Our cell-analysis laboratories need a benchtop flow cytometer with a plate sampler.
Staff now load every tube by hand, and plate studies wait for an operator.

1. Volume: 300 instruments a year.
2. Excitation at 405, 488 and 640 nm. Twelve colours at once (five, four and three from those lasers), with forward and side scatter.
3. Samples: 12 x 75 mm tubes loaded by hand, and 96- and 384-well plates to ANSI/SLAS 1 to 4, up to 0.15 kg filled. Every well must be reached. Staff change between tubes and plates by hand.
4. Tube sample rate selectable from 15 to 50 microlitres a minute.
5. From the sampler's rinse point to any well in 2 s. Carry-over between wells under 1 %.
6. Closed and connected, at most 950 mm wide, 750 mm deep and 650 mm high. At most 95 kg.
7. Analyser and sampler must separate without tools, so that they can be moved one at a time.
8. Mains 230 V through an IEC C14 inlet, at most 250 W. Results leave by Ethernet.
9. It connects to our sheath and waste tanks, which stand beside it, by hose of 1.6 mm bore. Their level probes have A-coded M12 plugs with 8 pins.
10. Daily cleaning with 10 % bleach.
11. A leak inside must be detected and must not reach the mains wiring.
12. Operators change optical filters from the front, without tools or realignment. A blocked sample intake must be replaceable without disturbing the optics.
13. Class 1 laser product to IEC 60825-1. Opening the laser enclosure cuts the beams, and removing the guard over moving parts stops them.
14. Laboratory air, 15 to 30 °C.

The designer's answer:

**What sets the size**

The sampler needs a plate stage, two syringe pumps and a catch basin under the tube port. That makes it 450 mm long and 280 mm deep. Beside a 574 mm cabinet it would give 1,024 mm, over the 950 allowed. Turned by 90° it would fit there, but its basin would not lie under the tube port. In front of a 600 mm deep cabinet it would give 880 mm, over 750.

So the cabinet's floor is L-shaped, and the sampler reaches into a recess 272 mm wide and 288 mm deep under an overhang. The flow cell hangs in that overhang, so one port serves tubes by hand and plates through a 260 mm line. The whole is 858 mm wide.

**Wet on the right, mains on the left**

A steel wall divides the cabinet. Supplies, main board and detectors stand on its left; pumps, valves and filter stand on its right over a drip pan with a leak sensor. The pan has no hole below its rim. A dam on the deck keeps spills on the wet side, where a drain leads to the pan. A leak at the flow cell could still run along the optical plate and drip on the dry side, so a second dam, 5 mm high, crosses the plate 27 mm to the right of the deck's and turns the leak on to the deck's wet side. The pan holds about 1 litre and the tanks may hold more, so the board stops the air pump and shuts the valves when the sensor trips. That does not stop a leak between the sheath coupling and the valves, which the tank's pressure keeps feeding: a normally shut valve has to go in right behind that coupling.

**Keeping three beams on one stream**

The optics stand on a 475 x 470 x 15 mm aluminium plate on three posts. Three supports do not pass the sheet-metal frame's twist into the plate. Cylinder lenses make each beam 3.1 mm high and 0.43 mm wide before a 45 mm lens. At 488 nm the spot is 4 x 0.000488 x 45 / (π x 3.1) = 0.009 mm along the stream, and 0.065 mm across it.

The detectors could share this plate, but their three blocks would cover 220 x 343 mm, a third of it, and every filter change would open the laser enclosure. Fibres therefore carry the light to blocks behind the front door. Two have five detectors and one has three: twelve colours and side scatter. Forward scatter has its own photodiode. In the blocks, each filter sits in a holder that slides out by hand.

**A port that drips, clogs and meets bleach**

The cell body is PPSU, because acetal does not stand daily bleach. The injection tube has a 0.2 mm bore and is 140 mm long. At 60 microlitres a minute it drops 128 x 0.001 x 0.14 x 10⁻⁹ / (π x 0.0002⁴) = 3,600 Pa, or 36 mbar. Lifting the sample takes about 11 mbar more, so a 0 to 100 mbar regulator has room.

The tube is bonded in a ferrule that screws into the cell from below. A blocked one comes out downward with a tubular key, and the optics stay. An outer sleeve draws off drips. For plates, a second retainer with a short sleeve takes its place, and a finger nut connects the sampler's line.

**Reaching 384 wells beside a syringe pump**

The outer wells lie 51.75 and 33.75 mm from the plate's centre. One long probe axis could do all the front-to-back motion, but from port to front row it needs about 125 mm of travel. Its frame would then run 33 mm further forward, into the secondary syringe pump. I split the motion: the probe travels 92 mm and the plate 70 mm. The probe then reaches 36 mm in front of the centre, and the 108 mm plate X axis gives 54 mm to each side.

The three level axes share brackets, sliders, ball rails and 0.26 N m steppers with 10.16 mm lead screws. At 50 % efficiency the motor gives 2π x 0.26 x 0.5 / 0.01016 = 80 N standing, and about 35 N at 150 mm/s. Reaching that speed in 0.05 s takes 3 m/s². With estimated masses, the loads need:

- Plate X, 1.2 kg: 3.6 N.
- Plate Y, 0.5 kg: 1.5 N.
- Probe Y, 0.55 kg: 1.7 N.

Friction and the motor's own inertia come on top.

Probe Z has a 0.06 N m motor and a 5.08 mm lead: about 35 N standing and about 15 N at speed, against about 1 N of weight and the drag of the port's O-ring. If the probe hits a plate, it slides up 15 mm against a spring. The spring ends at 0.35 x 23 = 8 N, which puts 8 x 0.154 = 1.2 N m on the rail carriage. An injection stroke of 38 mm over a plate would use up the 15 mm, so the controller lowers the probe by more than 18 mm only at the port.

**Processes for 300 a year**

- Frame and panels are 2 mm steel, laser cut and bent, with pressed-in nuts. The floor is 3 mm, and the vented hatch is punched.
- Large covers are vacuum formed, which suits this volume and asks for draft: 1.2° on the cabinet and 2.5° on the sampler.
- Most optical and motion parts are milled aluminium with holes kept to few directions.
- The filter holder is injection moulded. At 26 an instrument, 7,800 a year justify the mould.

Lasers, lenses, photomultipliers, syringe drives, valves, pumps, rails, motors and supplies are bought.

**Leads that move**

Plate Y's leads roll in a loop between a clip under the saddle and one on the splash cover. The probe's line makes a 250 mm bow over its arm. Fibres turn on 50 mm radii.

**Assembly and service**

The walls go on the floor first, then the sampler's base, fluidics, detector blocks and deck. The optical plate is built apart and lowered on to its posts. The injection tube follows from below, then the panels. The sampler is built on its own base plate, and every lead of its board is plugged in before the splash cover closes. It is then docked, and the door, rear panel and lid close the cabinet.

Two cones locate the sampler's black base without bolts. A service cover on the right opens the way to pumps and filter.

**Check against the brief**

1. Volume: met by the processes chosen.
2. Lasers and channels: met, three lasers, twelve colours and both scatters.
3. Samples: met. The outermost 384 wells have 2.25 mm of reach to spare in both directions, and the change to plates is by hand.
4. Rate: met by calculation, from 12 microlitres a minute at 19 mbar to 60 at 47 mbar; to be calibrated. Each 10 mm that the level in the tube falls takes off about 1.6 microlitres a minute, so the controller's correction for it has to be worked out.
5. Two seconds: met by calculation. Lifting 38 mm, crossing 108 mm and lowering 18 mm take 1.4 s, about 1.6 s with ramps. Carry-over: to be tested.
6. Size: met, 858 mm wide, 665 mm deep with the tank plugs, which leaves 85 mm for the bends of leads and hoses, and 590 mm high. The open door swings about 130 mm past the left side, knob included. Mass: 82 kg estimated, to be weighed.
7. Separation: met. Hoses and cable unplug, and the sampler lifts off with its base.
8. Power: the 24 V loads take 27 W, the sampler's 4 A fuse allows it 96 W, and the 12 V loads take 64 W. At 85 % supply efficiency that is 220 W. The main board's own draw is not in this sum. The limit leaves it 250 x 0.85 - 187 = 25.5 W, to be confirmed once its circuit is drawn; inlet and Ethernet are in place.
9. Tanks: met, with quick couplings for that hose and two M12 sockets.
10. Bleach: to be tested. Each cleaning ends with a flush of the stainless tubes with sheath. The tube rest under the port is still acetal and its arm bare aluminium, which bleach attacks too: they must become PPSU and stainless steel.
11. Leaks: missed in part. The cabinet's wet bay has its separation and sensor, but not yet the valve at the sheath coupling, and a flood test is due. The sampler has no leak sensor, though only 24 V runs there, and a leak at the flow cell can escape through the deck's opening round it. The sampler's base needs a rim and a leak sensor, but the secondary pump overhangs the base's left edge and hoses cross it, so the rim's course has to be worked out. The catch basin under that opening needs a second sensor that stays live when the sampler is switched off. All eight pins of the link are taken, so this sensor's wiring has to be worked out too.
12. Filters: met for all 26 mirrors and filters in the detector blocks; missed for the two forward-scatter filters, which are glued in under the laser enclosure. Must operators change these two, which serve no dye? If so, forward scatter needs a fibre to a holder behind the door. Sample intake: met.
13. Laser class: to be tested. Guarding: missed in part. The enclosure and the hood each have a magnetic switch that cuts lasers or drives, but both syringes move with up to 70 N at windows in the housing, below the hood. Over the primary syringe's window hangs a clear guard, bonded to the hood: it comes off only with the hood, whose switch cuts the drives. It reaches 101 mm below the hood's rim, so a hood that is taken off has to lie on its side. The secondary syringe's window is open. It needs a clear cover whose switch also cuts the drives, but the pump's valve and lines stand out there, so the cover's shape has to be worked out. The model that follows does not have this cover yet, nor the other changes I ask for; all hold up its release, the scatter fibre unless the answer under 12 is no.
14. Temperature: to be tested. If drag leaves the fans 90 m³/h, 220 W warms the air by about 7 K.

Some weak spots remain. Each safety function rests on one reed switch, which a loose magnet can defeat, and there is no emergency stop. Coded switches with two channels, each channel with its own relay, must replace the reed switches; where they and the relays fit has to be worked out. The risk assessment must settle whether the sampler needs a stop button. The axes have no encoders, so a lost step shows only at the next homing. The 70 kg cabinet has no handles and must be carried by its floor. It needs four handles there, but the floor has no front right corner, so four people take about 17.5 kg each only if the handles are set evenly round the centre of mass. That centre and the floor's strength at the handles have to be calculated.

design.py (build123d, millimetres) builds the pieces and their assembly, and ends with product, the parts list, where each made piece names the folder of its shop programs. Its other words: bodies: what moves as one, the first standing still; joins: how the copies of a body hold; joints: a tree, each at 0 in the pose drawn; stops: copies that meet at the end of a range; loops: pins that close a linkage; couples: gears, screws, belts and cables; springs: their two ends; cables: drawn only; order: each copy with the way it comes from, and how far; show: about six seconds of the product at work; along: threaded on before the wire is fixed; yearly: how many are made in a year; spec: the ratings, loads, sizes and flows of such a product; drives: what moves each axis; tools: tool points with their payload. Part 1 of 6:

FILE: design.py
"""Benchtop flow cytometer with a docked microplate sampler.

Cabinet pieces share one datum, the bench under the cabinet's front left corner. The sampler's fixed pieces share the
foot of its pump wall. All other pieces stand on their own seat.
"""

import functools
import math
from typing import NamedTuple

from build123d import *


UP, DOWN, RIGHT, LEFT, REAR, FRONT = (0, 0, 1), (0, 0, -1), (1, 0, 0), (-1, 0, 0), (0, 1, 0), (0, -1, 0)
ON_BASE = (Align.CENTER, Align.CENTER, Align.MIN)
CLEAR = {2: 2.4, 2.5: 2.9, 3: 3.4, 4: 4.5, 5: 5.5, 6: 6.6}  # ISO 273, medium
PITCH = {2: 0.4, 2.5: 0.45, 3: 0.5, 4: 0.7, 5: 0.8, 6: 1, 10: 0.75, 16: 1}
CAP_HEAD = {2: 3.8, 2.5: 4.5, 3: 5.5, 4: 7, 5: 8.5, 6: 10}  # ISO 4762
BUTTON_HEAD = {3: (5.7, 1.65), 4: (7.6, 2.2), 5: (9.5, 2.75)}  # ISO 7380
CLINCH = {3: (4.2, 6.3, 1.5), 4: (5.4, 7.9, 2), 5: (6.4, 8.7, 2)}  # self-clinching nuts: seat, body, height
PIN_FIT = 0.02  # a dowel's seat is reamed so much smaller
COUNTERBORE = {2.5: 5, 3: 6.5, 4: 8, 6: 11}


def tan(degrees):
    return math.tan(math.radians(degrees))


def polar(radius, degrees):
    return radius * math.cos(math.radians(degrees)), radius * math.sin(math.radians(degrees))


def mid(span):
    return (span[0] + span[1]) / 2


def about(middle, size):
    return middle - size / 2, middle + size / 2


def grid(xs, ys, zs):
    return tuple((x, y, z) for x in xs for y in ys for z in zs)


def facing(at, way, across=None):
    """The place at a point whose z points the given way."""
    return Plane(origin=at, z_dir=way, x_dir=across or ((0, 1, 0) if abs(Vector(way).X) > 0.9 else (1, 0, 0))).location


def spot(place, *point):
    """Where a point of a piece lies once the piece is placed."""
    return tuple((place * Pos(*point)).position)


def aim(place, way):
    return tuple((place * Pos(*way)).position - place.position)


class Screws(NamedTuple):
    """A set of like screws. grip: from the seat of the head to the tapped piece; seats: (point, way of the shank)."""
    head: str
    d: float
    length: float
    grip: float
    seats: tuple

    @property
    def piece(self):
        return f"{self.head} screw M{self.d:g}x{self.length:g}"

    def at(self, *places):
        return self._replace(seats=tuple((spot(place, *point), aim(place, way)) for place in places for point, way in self.seats))

    def seen_from(self, place):
        return self.at(place.inverse())


def cap(d, length, grip, way, points):
    return Screws("Cap", d, length, grip, tuple((p, way) for p in points))


def button(d, length, grip, way, points):
    return Screws("Button", d, length, grip, tuple((p, way) for p in points))


# ================================================================ sizes
YEARLY = 300

# ---------------------------------------------------------------- cabinet, outside
WIDTH, DEPTH, HEIGHT = 574, 600, 590
SHEET, BEND_R, LEG = 2, 2, 18  # frame and panels; LEG is the flat of a flange
KNEE, RELIEF = SHEET + BEND_R, 2  # from a flange's outer face to where its bend starts; the cut corner between two bends
WALL, COVER_DRAFT, TRIM_R = 3, 1.2, 4.5  # formed covers
TOOL_EASE = 0.75  # a forming tool's edges are so much rounder than the wall leaves them
SEAM = 2
SPLIT_X = 302  # the door's free edge
CORNER_R, EDGE_R = 10, 5  # the front left corner, and the covers' other edges
BAND_Z, BAND_LEAN, BAND_SPAN = 481, 16, (2, 101.5)  # the keypad band: its foot, its lean, and its reach up the slope
BAND = Location((0, 0, BAND_Z), (90 - BAND_LEAN, 0, 0))  # x along the band, y up its slope, z out of it
LID_LIP_Z, LID_SEAM_Z = 580, 434
LID_CHEEK_Y = 60
PANEL_TOP = LID_LIP_Z - SEAM
SKIRT_Z, ARCH_Z, ARCH_X = 383, 412, (307, 567)
SIDE_ARCH_Y = (32, 280)
SILL_Z = 26
FILLER_X, FILLER_Y, FILLER_Z = (SPLIT_X + 1, 334), 6, (15, 54)  # closes the gap between the door and the black base
FILLER_SCREW = button(4, 8, SHEET, REAR, [(311, FILLER_Y - SHEET, 22)])
DOOR_Z, DOOR_DEPTH = (SILL_Z + 0.8, BAND_Z - 2), 52
DOOR = Location((0, DOOR_DEPTH, 0), (90, 0, 0))
DIMPLE_X, DIMPLE_TOP, DIMPLE_PITCH, DIMPLE_RISE = 94, 432, 10.5, 9.2
DIMPLE_ROWS, DIMPLE_COLUMNS, DIMPLE_BALL, DIMPLE_DEEP = 39, 7, 16, 1
KNOB_AT = (256, 259)
KNOB_PROFILE = [(0, 0), (9, 0), (9, 4), (17, 4), (18, 5), (18, 12, 1), (17.5, 15, 2), (0, 16)]
HATCH_Y, HATCH_Z, HATCH_GAP = (84, 250), (34, 395), 1
VENT_D, VENT_PITCH, VENT_RISE, VENT_COLUMNS, VENT_ROWS = 4, 7, 6, 18, 52
KEYPAD_X, KEYPAD_Y, KEYPAD_R, KEYPAD_T = (22, 289), (11, 92), 11, 0.5
KEY_SIZE, KEY_PROUD = (18, 20), 5
KEY_AT = [(79 + 37 * k, y) for y in (65.5, 37.5) for k in range(4)] + [(242, 33)]
BAR_SIZE, BAR_AT = (11, 68), [(36, 51), (54, 51)]
WINDOW_SIZE, WINDOW_AT = (51, 13), (243, 68)

# ---------------------------------------------------------------- cabinet frame
FOOT_H = 15
FLOOR_Z, DECK_Z = (FOOT_H, FOOT_H + 3), (428, 430)
FLOOR_TOP = FLOOR_Z[1]
CENTRE_X = (SPLIT_X - SHEET, SPLIT_X)  # parts the dry bay on the left from the wet one
FRONT_Y, BACK_Y = DOOR_DEPTH + SEAM, DEPTH - SHEET
RECESS_Y, DETECTOR_Y, DETECTOR_X = 288, 150, 30
STITCH = 13  # screws stand so far from a flange's outer face
FOOT_AT = ((35, 80), (262, 80), (45, 560), (530, 560), (530, 335))
FOOT_SCREWS = button(5, 10, 4.2, UP, [(*p, FOOT_H - 4.2) for p in FOOT_AT])
from_below = lambda points: button(4, 8, FLOOR_TOP - FOOT_H, UP, [(*p, FOOT_H) for p in points])
from_above = lambda points: button(4, 6, SHEET, DOWN, [(*p, DECK_Z[1]) for p in points])
from_behind = lambda points: button(4, 6, SHEET, FRONT, [(x, DEPTH, z) for x, z in points])
CENTRE_LINE = [(SPLIT_X - STITCH, y) for y in (110, 330, 560)]
RECESS_LINE = [(x, RECESS_Y + STITCH) for x in (345, 500)]
DETECTOR_LINE = [(x, DETECTOR_Y + STITCH) for x in (80, 240)]
CENTRE_FLOOR_SCREWS, CENTRE_DECK_SCREWS = from_below(CENTRE_LINE), from_above(CENTRE_LINE)
DOCK_T = 3  # the dock plate lies under the floor, on the recess wall's screws
RECESS_FLOOR_SCREWS, RECESS_DECK_SCREWS = button(4, 10, FLOOR_TOP - FOOT_H + DOCK_T, UP, [(*p, FOOT_H - DOCK_T) for p in RECESS_LINE]), from_above(RECESS_LINE)
DETECTOR_FLOOR_SCREWS, DETECTOR_DECK_SCREWS = from_below(DETECTOR_LINE), from_above(DETECTOR_LINE)
LEFT_FLOOR_SCREWS = from_below([(STITCH, y) for y in (280, 430, 570)])
RIGHT_FLOOR_SCREWS = from_below([(WIDTH - STITCH, y) for y in (370, 570)])
SILL_SCREWS = from_below([(x, 28) for x in (60, 260)])
RECESS_CENTRE_SCREWS = button(4, 6, SHEET, RIGHT, grid([CENTRE_X[0]], [RECESS_Y + STITCH], (110, 370)))
DETECTOR_CENTRE_SCREWS = button(4, 6, SHEET, LEFT, grid([SPLIT_X], [DETECTOR_Y + STITCH], (110, 370)))
REAR_LEFT_SCREWS = from_behind([(STITCH, z) for z in (60, 300, 550)])
REAR_RIGHT_SCREWS = from_behind([(WIDTH - STITCH, z) for z in (60, 300, 550)])
REAR_CENTRE_SCREWS = from_behind([(SPLIT_X - STITCH, z) for z in (70, 380)])
REAR_DECK_SCREWS = from_behind([(x, DECK_Z[0] + STITCH) for x in (150, 430)])
SKIRT_SCREWS = button(4, 6, SHEET, UP, grid((345, 545), [STITCH + 2], [DECK_Z[0]]))
STAY_DECK_SCREWS = button(4, 6, SHEET, DOWN, grid([SPLIT_X + STITCH], (64, 84), [DECK_Z[1] + SHEET]))
STAY_BAND_SCREWS = button(4, 6, SHEET, LEFT, grid([SPLIT_X + SHEET], (25, 70), [-STITCH - 2])).at(BAND)
STUD_D, STUD_L, STANDOFF_D = 4, 10, 4.2  # flush studs tie the side panels to the deck; flush standoffs carry the boards
PRESS_SEATS = (STUD_D, STANDOFF_D, *[seat for seat, *_ in CLINCH.values()])
LEFT_STUDS, RIGHT_STUDS = ([facing((x, y, DECK_Z[0] + STITCH), way) for y in (100, 330, 560)] for x, way in ((0, RIGHT), (WIDTH, LEFT)))
LID_BRACKET, LID_BRACKET_DROP, GLUE_LINE = (40, 45, 38, 14), 28, 0.1  # width, reach, height, and the slant that clears the lid's lip
LID_BRACKETS = [Location((x, BACK_Y, HEIGHT - WALL)) for x in (70, 500)]
LID_SCREW = button(4, 6, SHEET, FRONT, [(0, SHEET, -LID_BRACKET_DROP)])
LID_RAILS, LID_RAIL_TAB, LID_RAIL_PLAY, LID_SLIDE = [Pos(0, y) for y in (97, 267, 427)], 23, 0.3, 12  # the lid slides back to hook its rails on the left panel's studs
LID_TAPE = (540, 12, 0.6)  # an elastic bond, on which the lid grows along its steel rails
LID_FIX_Z = HEIGHT - WALL - LID_BRACKET_DROP
LID_RAIL_SCREW = button(4, 6, SHEET, LEFT, [(WIDTH, STITCH, LID_FIX_Z)])
LID_REAR_SCREWS, LID_SIDE_SCREWS = LID_SCREW.at(*LID_BRACKETS), LID_RAIL_SCREW.at(*LID_RAILS)
LID_STUDS = [rail * facing((0, STITCH, LID_FIX_Z), RIGHT) for rail in LID_RAILS]
WET_HATCH_Y, WET_HATCH_Z, WET_HATCH_LAP = (335, 555), (65, 325), 18  # the way to the filter, pumps and valves
WET_HATCH_SCREWS = button(4, 6, SHEET, LEFT, grid([WIDTH + SHEET], about(mid(WET_HATCH_Y), 238), about(mid(WET_HATCH_Z), 230)))
DAM_X, DAM_Y, DAM_H, DRAIN_AT, DRAIN_D = (295, 301), (FRONT_Y + 4, BACK_Y - KNEE), 5, (540, 480), 10  # what leaks on to the deck drains into the drip pan
HATCH_LAP, HATCH_RIM, AIR_FILTER_T = 11, 16, 6
HATCH_MAGNETS = [(y, z) for y in (HATCH_Y[0] + 8, HATCH_Y[1] - 8) for z in (HATCH_Z[0] + 40, HATCH_Z[1] - 40)]
HATCH_STUDS = [facing((0, HATCH_Y[0] + 8, z), RIGHT) for z in about(mid(HATCH_Z), 140)]  # mains lie behind the hatch: its nuts need a spanner, from the door
BREATHER, DECK_BREATHER, REAR_BREATHER = (120, 5, 12, 6), Pos(190, 350, DECK_Z[1]), facing((410, DEPTH, 495), REAR)  # slots that draw air under the lasers: length, width, pitch, count

# ---------------------------------------------------------------- door fittings
PIVOT_AT, DOOR_SWING = (11, 39), 110
PIVOT_TAB_Y, PIVOT_TAB_Z = (27, 51), BAND_Z - 0.6
PIVOTS = [facing((*PIVOT_AT, SILL_Z), UP), facing((*PIVOT_AT, PIVOT_TAB_Z), DOWN)]
BUSH_BORE, BUSH_D, BUSH_L, BUSH_FLANGE = 4, 5.5, 6, (9.5, 0.75)
WELD_NUT = (9, 4)  # DIN 929 M5: across flats, high
PIVOT_THREAD_L, PIVOT_TIP_L, PIVOT_SLOT = 16, 8, (1, 1.5)
PIVOT_PROFILE = [(0, -PIVOT_THREAD_L), (2, -PIVOT_THREAD_L), (2.5, 0.5 - PIVOT_THREAD_L), (2.5, 0), (1.975, 0), (1.975, PIVOT_TIP_L - 0.5), (1.5, PIVOT_TIP_L), (0, PIVOT_TIP_L)]
LINER_T, LINER_INSET, LINER_LEG = 1, 3.6, 20
KNOB_SCREW = button(4, 12, WALL, UP, [(*KNOB_AT, DOOR_DEPTH - WALL)])
BUSHES = [facing((*PIVOT_AT, SILL_Z + BUSH_FLANGE[1]), DOWN), facing((*PIVOT_AT, DOOR_Z[1] - 0.15), UP)]
CATCH = Location((CENTRE_X[0], DOOR_DEPTH, KNOB_AT[1]), (0, -90, 0))
CATCH_SCREWS = button(3, 8, 3, DOWN, grid((-17.5, 17.5), [8.5], [3]))
# A slotted stay, from a lug on the door to a post on the sill, takes the hand's force at the end of the swing.
STAY_PIN, STAY_POST, STAY_Z, STAY_W, STAY_SPACER, LUG_T = (90, 63), (170, 63), 36, 16, (12, 5.3, 10), 3
STAY_BUSH_PROFILE = [(2.65, 0), (3.7, 0), (4, 0.3), (4, 2.4), (7, 2.4), (7, 4.4), (2.65, 4.4)]
STAY_HOLE = 2 * STAY_BUSH_PROFILE[2][0] + 0.3
STAY_REACH = (Vector(PIVOT_AT) + (Vector(STAY_PIN) - Vector(PIVOT_AT)).rotate(Axis.Z, -DOOR_SWING) - Vector(STAY_POST)).length
LUG_SCREW, STAY_POST_SCREW = (button(5, length, grip, DOWN, [(*at, STAY_Z + 4.4)]) for at, length, grip in ((STAY_PIN, 10, 4.4), (STAY_POST, 20, 4.4 + STAY_SPACER[2])))

# ---------------------------------------------------------------- optical bench
BENCH_X, BENCH_Y, BENCH_T, BENCH_POST_H = (75, 550), (70, 540), 15, 34
BENCH_Z = DECK_Z[1] + BENCH_POST_H + BENCH_T
BEAM_H = 19
CELL_AT = (462, 120)
BENCH_POST_AT = ((110, 200), (320, 505), (520, 250))
BENCH_POST_PROFILE = [(0, 0), (12, 0), (12.5, 0.5), (12.5, BENCH_POST_H - 0.5), (12, BENCH_POST_H), (0, BENCH_POST_H)]
POST_DECK_SCREWS = cap(6, 12, SHEET, UP, [(*p, DECK_Z[0]) for p in BENCH_POST_AT])
BENCH_SCREWS = cap(6, 25, BENCH_T, DOWN, [(*p, BENCH_Z) for p in BENCH_POST_AT])
on_bench = lambda x, y, turn=0: Location((x, y, BENCH_Z), (0, 0, turn))
LASER_X, LASER_Y, SHAPER_Y = (150, 220, 290), 340, 260  # 640, 488 and 405 nm
LASERS = [on_bench(x, LASER_Y) for x in LASER_X]
LASER_SCREWS = cap(3, 16, 10, DOWN, grid((-16.5, 16.5), (8, 62), [10]))
MIRRORS = [on_bench(x, CELL_AT[1], -45) for x in LASER_X]
MIRROR_D, MIRROR_T, MIRROR_MOUNT = 25, 3, (36, 6, 36, 38, 7)  # width, plate thickness, height, foot depth, foot height
MIRROR_SCREWS = cap(4, 14, MIRROR_MOUNT[4], DOWN, grid([0], (-22, -33), [MIRROR_MOUNT[4]]))
MIRROR_BALL, MIRROR_ADJUSTERS = (13, 6), ((-13, 6), (13, 31))  # one adjuster steers the beam across the stream, the other along it
BARREL_D, LENS_D, LENS_T, LENS_R = 20, 15, 5, 23
MOUNT_SIZE, MOUNT_EAR = (28, 14, 34), (48, 8)
# Cylinder lenses make each beam 3.1 high and 0.43 wide; the 45 mm lens then brings all three to spots of 9 x 65 micrometres on the stream.
SHAPER_MOUNTS, LENS_MOUNTS = [on_bench(x, SHAPER_Y) for x in LASER_X], [on_bench(CELL_AT[0] - 55, CELL_AT[1], 90), on_bench(CELL_AT[0] + 52, CELL_AT[1], -90)]
OBJECTIVE_REACH = 45
OBJECTIVE_MOUNT, FIBRE_MOUNT = on_bench(CELL_AT[0], CELL_AT[1] + OBJECTIVE_REACH), on_bench(CELL_AT[0], CELL_AT[1] + 200)
MOUNTS = [*SHAPER_MOUNTS, *LENS_MOUNTS, OBJECTIVE_MOUNT, FIBRE_MOUNT]
MOUNT_SCREWS = cap(4, 14, MOUNT_EAR[1], DOWN, grid((-19, 19), [0], [MOUNT_EAR[1]]))
ON_AXIS = Location((0, 0, BEAM_H), (90, 0, 0))  # in a mount: z runs toward the flow cell
barrel_r = BARREL_D / 2 - 0.05
BARREL_PROFILE = [(6, -15), (barrel_r - 0.5, -15), (barrel_r, -14.5), (barrel_r, 14.5), (barrel_r - 0.5, 15), (LENS_D / 2 + 0.05, 15), (LENS_D / 2 + 0.05, 7), (6, 7)]
LENS_SEAT, FERRULE_PITCH = Pos(0, 0, 7), 4
BEAM_BAR_D, BEAM_BAR_L, BEAM_BAR_SEAT = 3, 32, 8.5
BEAM_BAR = on_bench(CELL_AT[0] + 31, CELL_AT[1]) * Pos(0, 0, 0.5 - BEAM_BAR_SEAT)  # stops the direct beam before the forward scatter lens
DIODE = on_bench(CELL_AT[0] + 77, CELL_AT[1], -90)
DIODE_T = 12  # its seat holds a band-pass and a neutral filter that passes a tenth: a 15 micrometre cell gives 42 microamperes
SHROUD_T, SHROUD_H, SHROUD_POST_THREAD = 1.5, 60, 9.5
SHROUD_POST_AT = [(x, y) for x in (BENCH_X[0] + 15, BENCH_X[1] - 15) for y in (BENCH_Y[0] + 15, BENCH_Y[1] - 15)]
SHROUD_SCREWS = button(4, 8, SHROUD_T, DOWN, [(*p, BENCH_Z + SHROUD_H + SHROUD_T) for p in SHROUD_POST_AT])
FIBRE_Y = 500  # the fibres leave the shroud here
LASER_WAY, WASTE_WAY, SCATTER_WAY, BENCH_WAY_D = (250, 455), (392, 190), (535, 190), 20  # holes through the bench
BENCH_DAM_X = (328, 334)  # what leaks on to the bench leaves it over the deck's wet side
INTERLOCK = on_bench(400, BENCH_Y[1] - 7, 180)
MAGNET = (6, 3)
REED, REED_BLADE = (29, 7, 7), 8  # a magnet that stands square to the switch faces one blade, so far from the middle
REED_SCREWS = button(3, 8, 3, DOWN, grid((-9, 9), [0], [3]))
REED_BOLTS = REED_SCREWS._replace(length=10, grip=3 + WALL)  # through a formed wall, into nuts
ACTUATOR = facing((INTERLOCK.position.X, BENCH_Y[1] - SHROUD_T, BENCH_Z + 12), FRONT)  # bolted to the shroud, so that it cannot drop on to the interlock
ACTUATOR_BOLTS = REED_SCREWS._replace(grip=3 + SHROUD_T).at(ACTUATOR)

# ---------------------------------------------------------------- flow cell and injection port, from the top of the bench
CELL = on_bench(*CELL_AT)
CELL_FLANGE_H, CELL_SHANK_D, CELL_END, CELL_THREAD = 8, 24, -65, (16, 1)
# The injection tube is bonded in a long ferrule, which a tubular key screws finger-tight into the cell's nose: both come out downward.
# Above the ferrule a 1.5 x 1 O-ring, squeezed by 20 % in a reamed seat, closes round the tube and parts the sheath from the drip vacuum.
CHAMBER_D, CHAMBER_FLOOR, WEB_WAY = 5, -26, 2.75
TUBE_SEAT, SLEEVE_SEAT = (3.2, 1.4), (6.2, 2.6)  # the O-rings' seats: diameter, depth
FERRULE_Z, FERRULE_THREAD = (CELL_END + SLEEVE_SEAT[1], -28.4), (6, 6)
FERRULE_SEAT, FERRULE_D, FERRULE_BORE, FERRULE_BOND, FERRULE_SOCKET, FERRULE_SLOT = 4.2, 4.14, 2.1, (1.7, 6), (3.2, 2), (1, 1.2)
VACUUM_Z, FERRULE_WAIST, FERRULE_CROSS_D = -37, (3.4, 3), 1  # drips rise round the tube, and leave by a cross hole in the waist
FERRULE_TAPPED, FERRULE_CORE = FERRULE_THREAD[1] + 1.5, FERRULE_THREAD[1] + 3  # depths of the cell's thread and of its drill
ferrule_r, waist = FERRULE_D / 2, about(VACUUM_Z, FERRULE_WAIST[1])
FERRULE_PROFILE = [(FERRULE_SOCKET[0] / 2, FERRULE_Z[0]), (3, FERRULE_Z[0]), (3, FERRULE_Z[0] + FERRULE_THREAD[1] - 0.7), (ferrule_r, FERRULE_Z[0] + FERRULE_THREAD[1] + 0.2),
                   (ferrule_r, waist[0]), (FERRULE_WAIST[0] / 2, waist[0]), (FERRULE_WAIST[0] / 2, waist[1]), (ferrule_r, waist[1]),
                   (ferrule_r, FERRULE_Z[1] - 0.1), (ferrule_r - 0.1, FERRULE_Z[1]), (FERRULE_BOND[0] / 2, FERRULE_Z[1]), (FERRULE_BOND[0] / 2, FERRULE_Z[1] - FERRULE_BOND[1]),
                   (FERRULE_BORE / 2, FERRULE_Z[1] - FERRULE_BOND[1]), (FERRULE_BORE / 2, FERRULE_Z[0] + FERRULE_SOCKET[1]), (FERRULE_SOCKET[0] / 2, FERRULE_Z[0] + FERRULE_SOCKET[1])]
CUVETTE, CUVETTE_POCKET, O_RING_SEAT = (10, 24), (10.05, 1.5, 2.5), (7.2, 0.8)  # the pocket that holds each end: side, depth, corner relief
CUVETTE_Z = CELL_FLANGE_H - CUVETTE_POCKET[1]
CUVETTE_WINDOW, GEL_T = (2.5, 15), 0.1  # the face that the collection lens is coupled to is ground back: its distance from the stream, its height
CELL_BORES = ((SLEEVE_SEAT[0], FERRULE_Z[0]), (FERRULE_THREAD[0], FERRULE_Z[0] + FERRULE_TAPPED), (FERRULE_THREAD[0] - PITCH[FERRULE_THREAD[0]], FERRULE_Z[0] + FERRULE_CORE),
              (FERRULE_SEAT, FERRULE_Z[1]), (TUBE_SEAT[0], FERRULE_Z[1] + TUBE_SEAT[1]), (WEB_WAY, CHAMBER_FLOOR))  # from the nose up: diameter, and where it ends
CELL_PROFILE = [(0, CELL_END), (7.3, CELL_END), (8, CELL_END + 0.7), (8, -58), (7.2, -58), (7.2, -56), (11.5, -56), (12, -55.5), (12, 0), (22, 0), (22, CELL_FLANGE_H),
                (3.6, CELL_FLANGE_H), (3.6, CUVETTE_Z - O_RING_SEAT[1]), (CHAMBER_D / 2, CUVETTE_Z - O_RING_SEAT[1]), (CHAMBER_D / 2, CHAMBER_FLOOR), (0, CHAMBER_FLOOR)]
CELL_PORTS = {"sheath": (REAR, -22), "reference": (FRONT, -22), "air": (RIGHT, -43)}
PORT_THREAD, PASSAGE_D, AIR_PASSAGE_D, AIR_PASSAGE_R = (6, 6), 1.5, 2, 5
FLAT_PORT, SAMPLE_BORE = (6, 6.5, 8), 1  # M6 flat-bottom port for 1.6 tube: thread, its depth, the floor; the passage behind it
CELL_FITTINGS = {name: facing(Vector(way) * CELL_SHANK_D / 2 + (0, 0, z), way) for name, (way, z) in CELL_PORTS.items()}
# A valve in the vacuum port shuts the sleeve off while a tube is under pressure. It traps 0.2 mL of air, so that 0.3 bar lifts 50 microlitres
# into the sleeve, which holds 100; they run back when the tube is vented, before the valve opens.
VACUUM_PORT, SLEEVE_VALVE = facing((-CELL_SHANK_D / 2, 0, VACUUM_Z), LEFT), (14, 5, 32)  # the valve: diameter, and where its body starts and ends
CELL_SCREWS = cap(3, 16, CELL_FLANGE_H, DOWN, [(*polar(17, a), CELL_FLANGE_H) for a in (135, 315)])
BENCH_TAPS = (LASER_SCREWS.at(*LASERS), MIRROR_SCREWS.at(*MIRRORS), MOUNT_SCREWS.at(*MOUNTS, DIODE), CELL_SCREWS.at(CELL), REED_SCREWS.at(INTERLOCK))
DOWEL, CELL_DOWEL = (3, 10), (0, -17)
CELL_CAP_Z, CELL_CAP_SIZE, CELL_CAP_TURN = CUVETTE_Z + CUVETTE[1] - CUVETTE_POCKET[1], (42, 20, 17), 45
CELL_CAP = Location((0, 0, CELL_CAP_Z), (0, 0, CELL_CAP_TURN))
CELL_CAP_FITTING = facing((0, CELL_CAP_SIZE[1] / 2, CELL_CAP_SIZE[2] / 2), REAR)
CELL_CAP_SCREWS = cap(3, 45, CELL_CAP_SIZE[2] + CELL_CAP_Z - CELL_FLANGE_H, DOWN, grid((-16, 16), [0], [CELL_CAP_SIZE[2]]))
SEAL_GROOVE = (-82.2, -75.8)
RETAINER_FLOOR = CELL_END - 0.2  # shuts the sleeve's O-ring in its seat, and lets the air pass
RETAINER_GROOVE = (14, 2.5, CELL_END - O_RING_SEAT[1])  # holds the 12 x 1 O-ring outside the air passage: outer diameter, width, floor
RETAINER_PROFILE = [(1.55, -85), (4.3, -85), (4.8, -84.5), (4.8, SEAL_GROOVE[0]), (4.5, SEAL_GROOVE[0]), (4.5, SEAL_GROOVE[1]), (4.8, SEAL_GROOVE[1]), (4.8, -74),
                    (10, -74), (11, -73), (11, -56.5), (10.5, -56), (8, -56), (8, RETAINER_FLOOR), (1.55, RETAINER_FLOOR)]
RETAINER_AIR = (1.5, 3)  # bore, and radius at which it runs
INJECTION_TUBE, SLEEVE_TUBE = (1.6, 0.7, (-145, -5)), (3, 0.5, (-146, -61))  # diameter, wall, span; the 0.2 bore passes 60 microlitres a minute at 36 mbar
SLEEVE_TIP = (0.4, 1.3)  # taper and length of the lead-in with which the sleeve's top enters its O-ring
PROTECTOR_END = -125  # for plates, a second retainer with this short sleeve backs the injection tube down to the coupler's nut
PROTECTOR_HOLE, PROTECTOR_HOLE_D = Pos(50, 75, DECK_Z[1]), 10.5  # while tubes are run, it hangs in the deck behind the door
PROTECTOR = PROTECTOR_HOLE * Pos(0, 0, -RETAINER_PROFILE[8][1])
SAMPLE_TUBE = (12, 0.8, (-149, -74))  # 12 x 75 mm
ARM_REACH, ARM_SIZE, ARM_SWING, ARM_Z = 58, (14, 9.7, 88), 60, 306.3  # pivot to port; width, thickness, length
ARM = Location((CELL_AT[0], CELL_AT[1] + ARM_REACH, ARM_Z))
THRUST_WASHER, ARM_SHOULDER = (12, 6.4, 1.6), (6, 12)  # leaves 0.7 for a wave washer that is 1.3 high when free; it is drawn flat
ARM_POST_W, ARM_POST_Z, ARM_MAGNET_Y = 35, ARM_SIZE[1] + THRUST_WASHER[2], -22
ARM_STOP_R, ARM_STOP_D, ARM_STOP_L, ARM_STOP_SEAT, ARM_PIVOT_THREAD = 12.5, 5, 20, 10.5, (5, 11)
ARM_STOP_AT = [polar(ARM_STOP_R, -90 + side * (ARM_SWING + math.degrees(math.asin((ARM_SIZE[0] + ARM_STOP_D) / 2 / ARM_STOP_R)))) for side in (-1, 1)]
ARM_POST_SCREWS = button(4, 10, SHEET, DOWN, grid((-11, 11), (-11, 11), [DECK_Z[1] - ARM_Z]))
ARM_SENSOR = Location((0, -ARM_POST_W / 2, ARM_POST_Z + 16), (90, 0, 90))
ARM_LEAD = ARM * Pos(0, -ARM_POST_W / 2 - 5, DECK_Z[1] - ARM_Z)
TUBE_REST_PROFILE = [(0, -7), (1.6, -7), (2, -6.6), (2, -1.5), (1.5, -1.5), (1.5, 0), (4, 0), (4, 6), (10, 6), (11, 7), (11, 12), (10, 13), (0, 13)]  # passes 1 mm under the tube

# ---------------------------------------------------------------- detector clusters behind the door
CLUSTER_W, CLUSTER_T, CLUSTER_COVER_T, CLUSTER_X = 220, 24.5, 1.5, 178
CLUSTER_CHANNELS, CLUSTER_Z = (5, 5, 3), (352, 226, 104)  # violet; blue with side scatter; red
CLUSTERS = [Location((CLUSTER_X, DETECTOR_Y, z), (90, 0, 0)) for z in CLUSTER_Z]
DICHROIC_X, FILTER_X, PMT_X, ZIGZAG_STEP = 28, 50, 88, 13
ZIGZAG_ANGLE = math.degrees(math.atan(ZIGZAG_STEP / (2 * DICHROIC_X)))  # 13 degrees to the mirrors' normal
LIGHT_Z, LIGHT_WAY, SLOT_DEEP = 15, 9, 17.5
HOLDER_W, HOLDER_T, HOLDER_GRIP, FILTER_D, FILTER_T = 20, 4.5, (10, 12, 3), 12.5, 2
FILTER_SEAT, FILTER_APERTURE = FILTER_D + 0.1, 10
HOLDER_FLANGE, HOLDER_DRAFT = (24, 10, 2), 2  # laps the cover's slot against stray light
PAD_SIDE, PAD_T, PAD_ROOM = 16, 1.5, 1  # squeezed by a third, it presses the holder on the slot's datum wall
PMT_D, PMT_L, COLLIMATOR_D, COLLAR = 20, 62, 14, 3
TUBE_PLAY, TUBE_KEY = 0.05, (LIGHT_WAY - 0.05, 20)  # a key on each collar lies in the light way and aims the window: width, reach


def cluster_height(channels):
    return 58 + ZIGZAG_STEP * channels


def on_beam(channels, k, x):
    """Where the beam that falls on mirror k is, x from the cluster's middle; k = 0 is the beam from the fibre."""
    return (x if k % 2 == 0 else -x), cluster_height(channels) / 2 - 40 - ZIGZAG_STEP * k - (x - DICHROIC_X) * tan(ZIGZAG_ANGLE)


def beam_angle(k):
    return -ZIGZAG_ANGLE if k % 2 == 0 else 180 + ZIGZAG_ANGLE


def holders(channels):
    """The long-pass mirror and the band-pass filter of each channel; z is the optical axis, y points out of the block."""
    seat = lambda k, x, way: facing((*on_beam(channels, k, x), LIGHT_Z), way, Vector(UP).cross(Vector(way)))
    set_back = Pos(0, 0, -FILTER_T / 2)  # a mirror's coated face lies on the zigzag's corner
    return [(seat(k, DICHROIC_X, LEFT if k % 2 == 0 else RIGHT) * set_back, seat(k, FILTER_X, (*polar(1, beam_angle(k)), 0))) for k in range(channels)]


def tube_seats(channels):
    """The collimator, x points into the light way."""
    seat = lambda k, x, turn: Location((*on_beam(channels, k, x), CLUSTER_T), (0, 0, beam_angle(k) + turn))
    return [seat(0, -PMT_X, 0)] + [seat(k, PMT_X, 180) for k in range(channels)]


def cluster_screws(channels):
    return button(4, 30, CLUSTER_T, DOWN, grid((-34, 34), about(0, cluster_height(channels) - 14), [CLUSTER_T]))


def cover_screws(channels):
    return button(3, 8, CLUSTER_COVER_T, DOWN, grid(about(0, CLUSTER_W - 14), about(0, cluster_height(channels) - 14), [CLUSTER_T + CLUSTER_COVER_T]))


MIRROR_HOLDERS, FILTER_HOLDERS = ([place * pair[side] for place, n in zip(CLUSTERS, CLUSTER_CHANNELS) for pair in holders(n)] for side in (0, 1))
COLLIMATORS = [place * tube_seats(n)[0] for place, n in zip(CLUSTERS, CLUSTER_CHANNELS)]
PMTS = [place * seat for place, n in zip(CLUSTERS, CLUSTER_CHANNELS) for seat in tube_seats(n)[1:]]
CLUSTER_SCREWS, COVER_SCREWS = ([pattern(n).at(place) for place, n in zip(CLUSTERS, CLUSTER_CHANNELS)] for pattern in (cluster_screws, cover_screws))

# ---------------------------------------------------------------- boards, supplies and rear panel
BOARD_T, BOARD_RISE = 1.6, 8


class Board(NamedTuple):
    """A circuit board about its own middle; sockets: where each lead plugs in."""
    size: tuple
    holes: tuple
    sockets: dict

    @property
    def screws(self):
        return button(3, 6, BOARD_T, DOWN, [(*p, BOARD_T) for p in self.holes])

    def feet(self, place, drop):
        return [place * Pos(*p, -drop) for p in self.holes]


corners = lambda x, y: ((-x, -y), (x, -y), (x, y), (-x, y))
KEY_BOARD_MIDDLE, KEY_BOARD_BACK = (155, 51), 12  # its parts look inward; keys, bars and display stand on the other face
KEY_BOARD = Board((262, 84), (*corners(86, 36), (-20, -36), (-20, 36), (-126, 0)), {"link": (35, -32)})
KEY_BOARD_AT = BAND * Location((*KEY_BOARD_MIDDLE, -KEY_BOARD_BACK), (0, 180, 0))
CARD = Board((140, 96), corners(65, 43), {**{f"tube {k}": (58 * (1 if k % 2 else -1), 24 - 12 * k) for k in range(5)}, "scatter": (58, 30), "bus": (0, -39)})
CARDS = [Location((CLUSTER_X, DETECTOR_Y + SHEET + BOARD_RISE, z), (-90, 0, 180)) for z in CLUSTER_Z]
MAIN_BOARD = Board((210, 130), (*corners(100, 60), (0, 0)), {
    **{name: (-84 + 19 * k, 56) for k, name in enumerate(("laser 0", "laser 1", "laser 2", "interlock", "arm", "level 0", "level 1", "leak"))}, "keypad": (84, 56),
    **{name: (-84 + 15 * k, -56) for k, name in enumerate(("valve 0", "valve 1", "valve 2", "valve 3", "air pump", "drip pump"))},
    "sleeve valve": (-45, -32), "regulator 0": (6, -56), "regulator 1": (21, -56), "sampler": (41, -56), "24 V": (62, -55), "12 V": (80, -55), "fan 0": (-96, 30), "fan 1": (-96, 12), "network": (-90, -14),
    **{f"card {k}": (95, 32 - 30 * k) for k in range(3)}})
JACK_PEG, JACK_PEGS = 3.2, ((-3.7, 5.7), (-3.7, -5.7))  # the network jack's two pegs
MAIN_BOARD_AT = facing((CENTRE_X[0] - BOARD_RISE, 440, 270), LEFT, FRONT)
SUPPLY_SIZE, TERMINAL_Z = (159, 97, 30), 14
SUPPLIES = [Location((x, 420, FLOOR_TOP), (0, 0, 90)) for x in (90, 205)]  # 24 V and 12 V
SUPPLY_SCREWS = button(3, 5, 3, UP, grid((-58.5, 58.5), (-38.5, 38.5), [-3]))  # they enter the case by 2, as far as its maker allows
FAN_SIZE, FAN_PITCH, FAN_SLOT = (120, 25), 105, (6, 9, 112)  # guard: slot width, pitch, diameter
FANS = [facing((x, BACK_Y, z), FRONT) for x, z in ((130, 330), (130, 190))]
FAN_SCREWS = button(4, 8, SHEET, UP, [(*p, -SHEET) for p in corners(FAN_PITCH / 2, FAN_PITCH / 2)])
INLET, INLET_CUT = facing((150, DEPTH, 75), REAR, LEFT), (27.7, 47.7)  # IEC 60320 C14
INLET_SCREWS = button(3, 8, 3, DOWN, grid((-20, 20), [0], [3]))
# One stud for each earth wire, where the coat is masked: the inlet's, the two ends of the bond from rear panel to floor, and the two supplies'.
REAR_EARTHS, FLOOR_EARTHS = [facing((70, DEPTH, z), FRONT) for z in (75, 50)], [facing((x, y, FOOT_H), UP, LEFT) for x, y in ((205, 570), (150, 530), (265, 530))]
EARTH_STUDS = REAR_EARTHS + FLOOR_EARTHS
EARTH_SEATS = [stud * Pos(0, 0, t) for studs, t in ((REAR_EARTHS, SHEET), (FLOOR_EARTHS, FLOOR_TOP - FOOT_H)) for stud in studs]
NETWORK, NETWORK_CUT = facing((240, DEPTH, 250), REAR, LEFT), (15, 19.5)  # keystone opening
COUPLING_THREAD, SOCKET_THREAD = 10, 16
TANK_COUPLINGS = {name: facing((x, DEPTH, 130), REAR) for name, x in (("air", 370), ("sheath", 440), ("waste", 510))}
HOST_WASTE, HOST_SHEATH = facing((522, 100, DECK_Z[0]), DOWN), facing((455, RECESS_Y, 330), FRONT)
HOST_SOCKET = facing((360, RECESS_Y, 104), FRONT)
LEVEL_SOCKETS = [Pos(0, 0, 70) * TANK_COUPLINGS[name] for name in ("sheath", "waste")]  # for the tanks' level probes
COUPLING_REACH, SOCKET_REACH = (-16, 32), (-8, 45)  # where the lines end, behind the panel and before it
WAY_D, WAY_BORE, LEAD_WAY_D, LEAD_WAY_BORE = 25, 19, 8, 4  # cable ways, each with a grommet
FIBRE_WAY, DRY_WAY, WET_WAY = (Pos(*p, DECK_Z[1]) for p in ((28, FIBRE_Y), LASER_WAY, (400, 350)))
CENTRE_WAY, SENSOR_WAY = facing((SPLIT_X, 440, 150), RIGHT), facing((SPLIT_X, 500, 170), RIGHT)
CARD_STANDOFFS = [foot for place in CARDS for foot in CARD.feet(place, BOARD_RISE + SHEET)]
MAIN_STANDOFFS, KEY_STANDOFFS = MAIN_BOARD.feet(MAIN_BOARD_AT, BOARD_RISE + SHEET), KEY_BOARD.feet(KEY_BOARD_AT, KEY_BOARD_BACK)

# ---------------------------------------------------------------- fluidics plate
FLUIDICS_SIZE, FLUIDICS_RISE, FLUIDICS_POST_D, PAN_SPACER = (236, 250), 9, 7.1, (8, 4.3, 20)
# The drip pan stands on its own feet and has no hole below its rim: the plate's four spacers pass through grommets in the tops of formed cones.
PAN_SIZE, PAN_CORNERS, PAN_FOOT = (260, 298, 20), (12, 4, 3), (12, 10.1, 6)  # corner radius, edge radius, draft; a foot's two diameters and height
PAN_CONE, PAN_CONE_R, PAN_GROMMET = (21, 14), 4.5, (12, 8)  # radius at the floor and at the top; its blends; hole and bore
PAN_Z, PAN_AT = FLOOR_TOP + PAN_FOOT[2], (437, 444)
PAN, LEAK_SENSOR, LEAK_SENSOR_SIZE = Location((*PAN_AT, PAN_Z + PAN_SIZE[2]), (180, 0, 0)), Pos(430, 313, PAN_Z + WALL), (24, 12, 8)
PAN_FEET = [Pos(*PAN_AT, PAN_Z) * Pos(*p) for p in corners(95, 70)]
FLUIDICS = Location((435, 450, FLOOR_TOP + FLUIDICS_RISE + PAN_SPACER[2] + SHEET))
FLUIDICS_SCREWS = button(4, 30, PAN_SPACER[2] + SHEET, DOWN, [(*p, 0) for p in corners(60, 106)])
FLUIDICS_POSTS = [FLUIDICS * Pos(*point[:2], FOOT_H - FLUIDICS.position.Z) for point, _ in FLUIDICS_SCREWS.seats]
PAN_CONES = [tuple((PAN.inverse() * post).position)[:2] for post in FLUIDICS_POSTS]
AIR_PUMP, DRIP_PUMP = Pos(-80, 45), Pos(80, 0)
PUMP_SCREWS = button(3, 8, 3, DOWN, grid((-20, 20), [0], [3]))
REGULATOR, FILTER, WASTE_CROSS, AIR_TEE = Pos(-80, -5), Pos(5, 70), Pos(80, 85), Pos(-22, 22)
FOOTED = [AIR_PUMP, DRIP_PUMP, REGULATOR, FILTER, WASTE_CROSS, AIR_TEE]
# The sample regulator stands on the deck, and holds the tube's air over the pressure in the flow cell, to which a level hose leads.
# Of its 0 to 100 mbar, 11.5 lift the sample to the cell; 19, 32 and 47 mbar give 12, 35 and 60 microlitres a minute.
BARB_PITCH, REFERENCE_Z = 9, BENCH_Z + CELL_PORTS["reference"][1] - DECK_Z[1]
SAMPLE_REGULATOR = Pos(CELL_AT[0] + BARB_PITCH, 45, DECK_Z[1])
UNIT_SIZE = (31, 26)
BARB_D, BARB_BORE, BARB_L, FITTING_L = 2.2, 1.2, 8, 12  # for hose of 1.6 bore and 3 outside
FERRULE_HEAD, FINGER_HEAD = (8, 6), (10, 10)  # flangeless fittings for tube of 1.6 outside and 0.5 bore
PUMP_MOTOR = (26, 50, 20)  # diameter, end and height
PUMP_BARBS, REGULATOR_BARBS, TEE_BARBS = grid((-7, 7), [0], [38]), grid((-9, 9), [0], [55]), grid((-9, 0, 9), [0], [16])
SAMPLE_REGULATOR_BARBS = grid((-BARB_PITCH, 0, BARB_PITCH), [UNIT_SIZE[1] / 2], [REFERENCE_Z])  # reference, air in, air out
FILTER_BARBS, CROSS_BARBS = grid((-9, 0, 9), [0], [90]) + ((0, 9, 90),), grid((-12, -4, 4, 12), [0], [16]) + ((0, 8, 16),)
MANIFOLD_SIZE, VALVE_PITCH, VALVE_PORT, MANIFOLD_PORT_Z = (116, 36, 20), 22, 4, 9
MANIFOLD = Pos(25, -68)
VALVE_X = [(k - 1.5) * VALVE_PITCH for k in range(4)]  # sample air, sheath, sampler's sheath, waste
MANIFOLD_SCREWS = button(4, 25, MANIFOLD_SIZE[2], DOWN, grid((-51, 51), [0], [MANIFOLD_SIZE[2]]))
VALVE_SCREWS = cap(2.5, 10, 5, DOWN, [(-6, -13, 5), (6, 13, 5)])
VALVES, VALVE_H = [Pos(x, 0, MANIFOLD_SIZE[2]) for x in VALVE_X], 40
MANIFOLD_FITTINGS = [facing((x, way[1] * MANIFOLD_SIZE[1] / 2, MANIFOLD_PORT_Z), way) for way in (REAR, FRONT) for x in VALVE_X]

# ---------------------------------------------------------------- black base
BASE_Y, BASE_TOP, BASE_CORNER_R, BASE_EDGE_R = -20, 54, 12, 4
PLINTH_X, PLINTH_Z = (336, 570), 11
OUTRIGGER_X, OUTRIGGER_Z = (596, 858), 16
TRAY_X, TRAY_Y, TRAY_T = (378, 856), (-18, 282), 12
TRAY_Z = BASE_TOP + 0.1  # the formed covers run a little thick
STAND_X, STAND_Y, STAND_RETURN = (346, 846), (BASE_Y + 8, RECESS_Y - 2), 40
STAND_TOP = BASE_TOP - WALL
STAND_FOOT_SCREWS = button(5, 10, 4.2, UP, grid((400, 800), (STAND_Y[0] + 26, STAND_Y[1] - 26), [FOOT_H - 4.2]))
# The base stands on its own feet and is not bolted to the cabinet: two 45 degree cones on the dock plate find its place. It lifts off them
# without tools for carrying, and whoever takes it for a handle lifts only the base.
DOCK_AT, DOCK_TONGUE, DOCK_CONE, DOCK_PLAY = [(x, STAND_Y[1] - 23) for x in (365, 530)], 26, (18, 6), 1
DOCK_CONE_PROFILE = [(0, 0), (DOCK_CONE[0] / 2, 0), (DOCK_CONE[0] / 2, 0.5), (DOCK_CONE[0] / 2 - DOCK_CONE[1] + 0.5, DOCK_CONE[1]), (0, DOCK_CONE[1])]
DOCK_SCREWS = button(4, 8, DOCK_T, UP, [(*p, FOOT_H - DOCK_T) for p in DOCK_AT])
TRAY_SCREWS = button(4, 14, 10, DOWN, grid((480, 760), (60, 190), [STAND_TOP + 10]))

# ---------------------------------------------------------------- sampler, outside; from the foot of its pump wall
SAMPLER = Location((509, CELL_AT[1], 74))
SAMPLER_L, SAMPLER_FRONT, SAMPLER_DRAFT = 323, -130, 2.5
SAMPLER_BACK = 150
STEP_X, STEP_Y = 43, -98  # the front wall steps back here to the pump wall
LEDGE_Z, COAMING_Z, COAMING_X, COAMING_INSET = 112, 164, 262, 9
HOUSING_R, HOUSING_EDGE_R, CREASE_R = 9, 4, 2
LIP_A, LIP_B, LIP_H, LIP_BLEND = 170, 114, 9, 1.5  # elliptical foot round the basin
BASIN_AT, BASIN_R, BOWL_R, BOWL_Z = (-66, -6), 55, 37.5, 34
BASIN_RIM = ((-125, 47), (-65, 56), (-8, 108))  # the rim sweeps up toward the pump wall
TOWER_X, TOWER_Y, TOWER_Z = -30, (-30, 30), 152
SHELF_AT, SHELF_R, SHELF_Z = (-45, 56), 29, 84
PUMP_WINDOW_Y, PUMP_WINDOW_Z = (-85, -38), (12, 145)
WELL = ((13, -30), (67, -30), (67, -100), (309, -100), (309, 113), (13, 113))  # opening over the mechanism
WELL_R = 9
HOOD_APEX, HOOD_DOME_R, HOOD_EDGE_R = (151, 0, 268), 900, 8
HOOD_FRONT = ((-116, 190), (-90, 270))  # the front curves back through these
HOOD_RIGHT = ((313, 190), (301, 270))
HOOD_LAP = WALL + GLUE_LINE  # the cowl's left wall is bonded to the pump wall
COWL_X, HOOD_SEAM, HOOD_LIFT = 67.5, 0.5, 160  # the seam lies just clear of the cabinet's overhang, so that the hood lifts straight off
SHOULDER_Z, HOOD_NOTCH_Y, HOOD_NOTCH_Z = 213, (-86, 84), 159
on_left_wall = lambda y, z: Location((z * tan(SAMPLER_DRAFT), y, z), (0, SAMPLER_DRAFT - 90, 0))
on_rear_wall = lambda x, z: Location((x, SAMPLER_BACK - z * tan(SAMPLER_DRAFT), z), (SAMPLER_DRAFT - 90, 0, 0))
WINDOW_SLANT, WINDOW_DIP = 42, 20  # the pump's window is routed at a slant, past the basin
WINDOW_VIEW = Plane(origin=(0, 0, 0), x_dir=(*polar(1, WINDOW_SLANT - 90), 0), z_dir=(*polar(1, 180 + WINDOW_SLANT), tan(WINDOW_DIP)))
PUMP_WINDOW_CORNERS = [on_left_wall(PUMP_WINDOW_Y[a], PUMP_WINDOW_Z[b]).position for a, b in ((1, 0), (0, 0), (0, 1), (1, 1))]
LUG_SIZE, LUG_REACH, PEG_D, PEG_L = (30, 25, 6), 16, 8, 18  # two lugs in the hood drop over pegs on the coaming
HOOD_LUGS = [on_rear_wall(x, COAMING_Z + 2) * Location((0, 0, -WALL - GLUE_LINE), (90, 0, 0)) * Pos(0, -LUG_REACH) for x in (140, 225)]
PEGS = [Pos(*tuple(lug.position)[:2], COAMING_Z) for lug in HOOD_LUGS]
PEG_PROFILE = [(0, 0), (PEG_D / 2, 0), (PEG_D / 2, PEG_L - 8), (PEG_D / 2 - 2.5, PEG_L), (0, PEG_L)]
PEG_SCREW = button(4, 8, WALL, UP, [(0, 0, -WALL)])
TUBE_CLIP_Z, TUBE_CLIP_SIZE = 63, (10, 10, 5)  # on the bowl's wall, for the coupler's line

TUBE_CLIP_R = BOWL_R + (TUBE_CLIP_Z - BOWL_Z) * tan(SAMPLER_DRAFT)
TUBE_CLIP = Location((*BASIN_AT, TUBE_CLIP_Z), (0, 0, 15))
SAMPLER_WASTE, SAMPLER_SHEATH = Pos(-56, 62, SHELF_Z), Pos(-34, 50, SHELF_Z)
SAMPLER_SOCKET, SAMPLER_SWITCH, SWITCH_CUT = on_rear_wall(297, 60), on_rear_wall(268, 60), (19.2, 13)
# A gland squeezes a 1.5 x 1 O-ring by 15 % in its seat, so that it leaves no pocket and closes on the 1.6 probe.
GLAND_L, GLAND_THREAD, GLAND_SEAT, GLAND_WAY, GLAND_SLOT = 11.5, (6, 10), (3.7, 0.85), 1.8, (1, 1.5)
GLAND_PROFILE = [(0.9, -GLAND_L), (2.3, -GLAND_L), (2.3, -9), (3, -8.3), (3, 0), (2.2, 0), (0.9, -1.3)]
COUPLER_L = 2 * FLAT_PORT[2] + 4
COUPLER_PROFILE = [(0, 0), (5, 0), (6, 1), (6, COUPLER_L - 1), (5, COUPLER_L), (0, COUPLER_L)]
COUPLER_NUT, COUPLER_FITTING = Rot(180, 0, 0), Pos(0, 0, COUPLER_L)
COUPLER = Location((BASIN_AT[0] - 11, BASIN_AT[1] + 10, BOWL_Z + 6), (0, 0, -40)) * Rot(0, 90, 0)  # parked while a tube is on the port

# ---------------------------------------------------------------- sampler, inside
BASE_Z = (4, 10)
BASE_OUTLINE = ((6, STEP_Y + 6), (STEP_X + 7, STEP_Y + 6), (STEP_X + 7, SAMPLER_FRONT + 6), (SAMPLER_L - 6, SAMPLER_FRONT + 6), (SAMPLER_L - 6, SAMPLER_BACK - 6), (6, SAMPLER_BACK - 6))
SAMPLER_FOOT_AT, SAMPLER_FOOT_H, SAMPLER_FOOT_D = ((95, -104), (295, -100), (295, 120), (42, 60)), 15, 20
SAMPLER_FOOT_SCREWS = button(4, 10, 4.2, UP, [(*p, BASE_Z[0] - 4.2) for p in SAMPLER_FOOT_AT])
DOCKING_AT, DOCKING_SPACER = (285, 70), (8, 4.3, 15)
DOCKING_SEAT = SAMPLER * Pos(*DOCKING_AT, BASE_Z[0] - DOCKING_SPACER[2])
DOCKING_SCREW = button(4, 40, 33, DOWN, [(*DOCKING_AT, BASE_Z[1])])
under_base = lambda d, length, points: cap(d, length, BASE_Z[1] - BASE_Z[0], UP, [(*p, BASE_Z[0]) for p in points])
HOUSING_POST_AT, HOUSING_POST_L = [(x, y) for x in (72, 246) for y in (-105.5, 123)], COAMING_Z - WALL - BASE_Z[1]
HOUSING_POST_PROFILE = [(0, 0), (3.5, 0), (4, 0.5), (4, HOUSING_POST_L - 0.5), (3.5, HOUSING_POST_L), (0, HOUSING_POST_L)]
HOUSING_POST_SCREWS = under_base(4, 14, HOUSING_POST_AT)
HOUSING_SCREWS = button(4, 12, WALL, DOWN, [(*p, COAMING_Z) for p in HOUSING_POST_AT])
SYRINGE_PUMP_SIZE, SYRINGE_X, VALVE_Z, SYRINGE_STROKE = (90, 42, 127), -10, 106, 30
SYRINGE_PUMPS = [Location((105, 112, BASE_Z[1]), (0, 0, -90)), Location((4, -60, BASE_Z[1]))]  # primary, secondary
SYRINGE_PUMP_SCREWS = cap(3, 12, 6, UP, [(14, -14, -6), (14, 14, -6), (78, 0, -6)])
VALVE_BLOCK_SCREWS = cap(3, 8, 3, RIGHT, [(-3, -15.5, VALVE_Z - 8), (-3, 15.5, VALVE_Z + 8)])
PLUNGER_Z, VALVE_PORTS = 46, [facing(Vector(SYRINGE_X, 0, VALVE_Z) + Vector(way) * 15, way) for way in (FRONT, UP, REAR)]
PLUNGER_SCREW = cap(3, 20, 15, RIGHT, [(-15, 0, PLUNGER_Z)])
SERVICE_WINDOW, SERVICE_WINDOW_Z = 47, (20, 98)
SYRINGE_GUARD_SIZE, SYRINGE_GUARD = (66, 123), on_rear_wall(SYRINGE_PUMPS[0].position.X, 72.5) * Pos(0, 0, GLUE_LINE)  # hangs from the hood over that window
WASTE_PUMP = Location((195, 112, BASE_Z[1]), (0, 0, 90))
MOTION_BOARD = Board((130, 96), corners(60, 43), {
    **{f"motor {k}": (-42 + 28 * k, -40) for k in range(4)}, **{f"home {k}": (-42 + 28 * k, -30) for k in range(4)},
    "pump 1": (-57, -29), "pump 0": (-57, -14), "waste pump": (-57, -2), "host": (57, -25), "switch": (57, -8), "hood": (57, 2)})
MOTION_BOARD_AT = Pos(172, -72, BASE_Z[1] + BOARD_RISE)
HOOD_SENSOR, HOOD_MAGNET_Z = Pos(283, 132, LEDGE_Z), LEDGE_Z + 6
HOOD_LEAD, HOOD_LEAD_D = HOOD_SENSOR * Pos(REED[0] / 2 + 6.5), 10
MOTION_STANDOFFS = MOTION_BOARD.feet(MOTION_BOARD_AT, BOARD_RISE)
# The housing's link socket, switch and hood sensor are wired to one latching plug, which is reached through the well once the housing is on.
HARNESS_RISE, HARNESS_SIZE, HARNESS_EARS, HARNESS_SPAN, HARNESS_PLUG = 50, (28, 12), (46, 2), (-12, 12), (25.6, 9.6, 2, 24)  # the plug: section, foot and top
HARNESS = Pos(280, 95, BASE_Z[1] + HARNESS_RISE)
HARNESS_SCREWS = button(3, 8, HARNESS_EARS[1], DOWN, grid((-19, 19), [0], [HARNESS_EARS[1]]))
HARNESS_POSTS = [HARNESS * Pos(point[0], 0, -HARNESS_RISE) for point, _ in HARNESS_SCREWS.seats]
BED_T, STAGE_RISE = 6, 30
STAGE_Z = BASE_Z[1] + STAGE_RISE + BED_T
STAGE_FRONT = -62
STAGE_OUTLINE = ((14, -38), (99, -38), (99, STAGE_FRONT), (304, STAGE_FRONT), (304, 18), (83, 18), (83, 109), (14, 109))
# The stage deck covers the board's rear; the splash cover, screwed on its front edge, stands 26 over the sockets: room for plugs and bent leads.
COVER_T, COVER_LAP, COVER_SEAT = 1.5, 4, 8
COVER_X, COVER_Y = about(MOTION_BOARD_AT.position.X, MOTION_BOARD.size[0] + 2 * COVER_LAP), (MOTION_BOARD_AT.position.Y - MOTION_BOARD.size[1] / 2 - 3, STAGE_FRONT + COVER_SEAT)
SPLASH_SCREWS = button(3, 6, COVER_T, DOWN, grid((128, 178), [STAGE_FRONT + COVER_SEAT / 2], [STAGE_Z + COVER_T]))
STAGE_POST_AT = ((88, -12), (77.5, 100), (296, 10), (296, -47), (77.5, 30))
STAGE_POST_SCREWS = under_base(4, 14, STAGE_POST_AT)
STAGE_SCREWS = button(4, 12, BED_T, DOWN, [(*p, STAGE_Z) for p in STAGE_POST_AT])

# The three level axes share one set of pieces. In its frame x runs along the screw from the motor's face, and z = 0 is the bed.
SCREW_Z, SCREW_D, SCREW_LEAD, JOURNAL_D = 23, 6.35, 10.16, 3.98
MOTOR_SIZE, MOTOR_L, MOTOR_PITCH, MOTOR_PILOT = 42.3, 34, 31, 22  # NEMA 17
ROTOR_SHARE, ROTOR_END = 0.5, 10  # of the motor's width; from its end faces
NUT_D, NUT_L, NUT_FLANGE, NUT_PITCH = 9.5, 14, (21, 3.5), 16
BRACKET_T, BRACKET_W, BRACKET_H, END_BLOCK_W, BUFFER_H, BUFFER_Z = 8, 42, 44, 24, 4, 39
BEARING, BEARING_SEAT = (4, 13, 5), 13.02  # 624; both rings are set with retaining compound once the screw runs free
RAIL_Y, SLIDER_L, SLIDER_Y, SLIDER_Z = 26, 30, (-13, 41), (13, 45)
HOME_X = BRACKET_T + BUFFER_H + SLIDER_L / 2  # the slider's middle at the motor's end of its travel
SENSOR_AT, FLAG_D, FLAG_L = (HOME_X - 10, -2), 3, 10  # the ball carriage passes the sensor and its screws by 2
FLAG = Pos(SENSOR_AT[0] - HOME_X, SENSOR_AT[1], SLIDER_Z[0] - 7)
ON_SCREW = facing((0, 0, SCREW_Z), RIGHT)
SENSOR_SCREWS = button(3, 8, 3, DOWN, grid([0], (-9.5, 9.5), [3]))
BRACKET_SCREWS = cap(3, 12, BED_T, UP, grid([BRACKET_T / 2], (-8, 8), [-BED_T]))
MOTOR_SCREWS = cap(3, 8, BRACKET_T - 3.5, LEFT, grid([BRACKET_T - 3.5], about(0, MOTOR_PITCH), about(SCREW_Z, MOTOR_PITCH)))
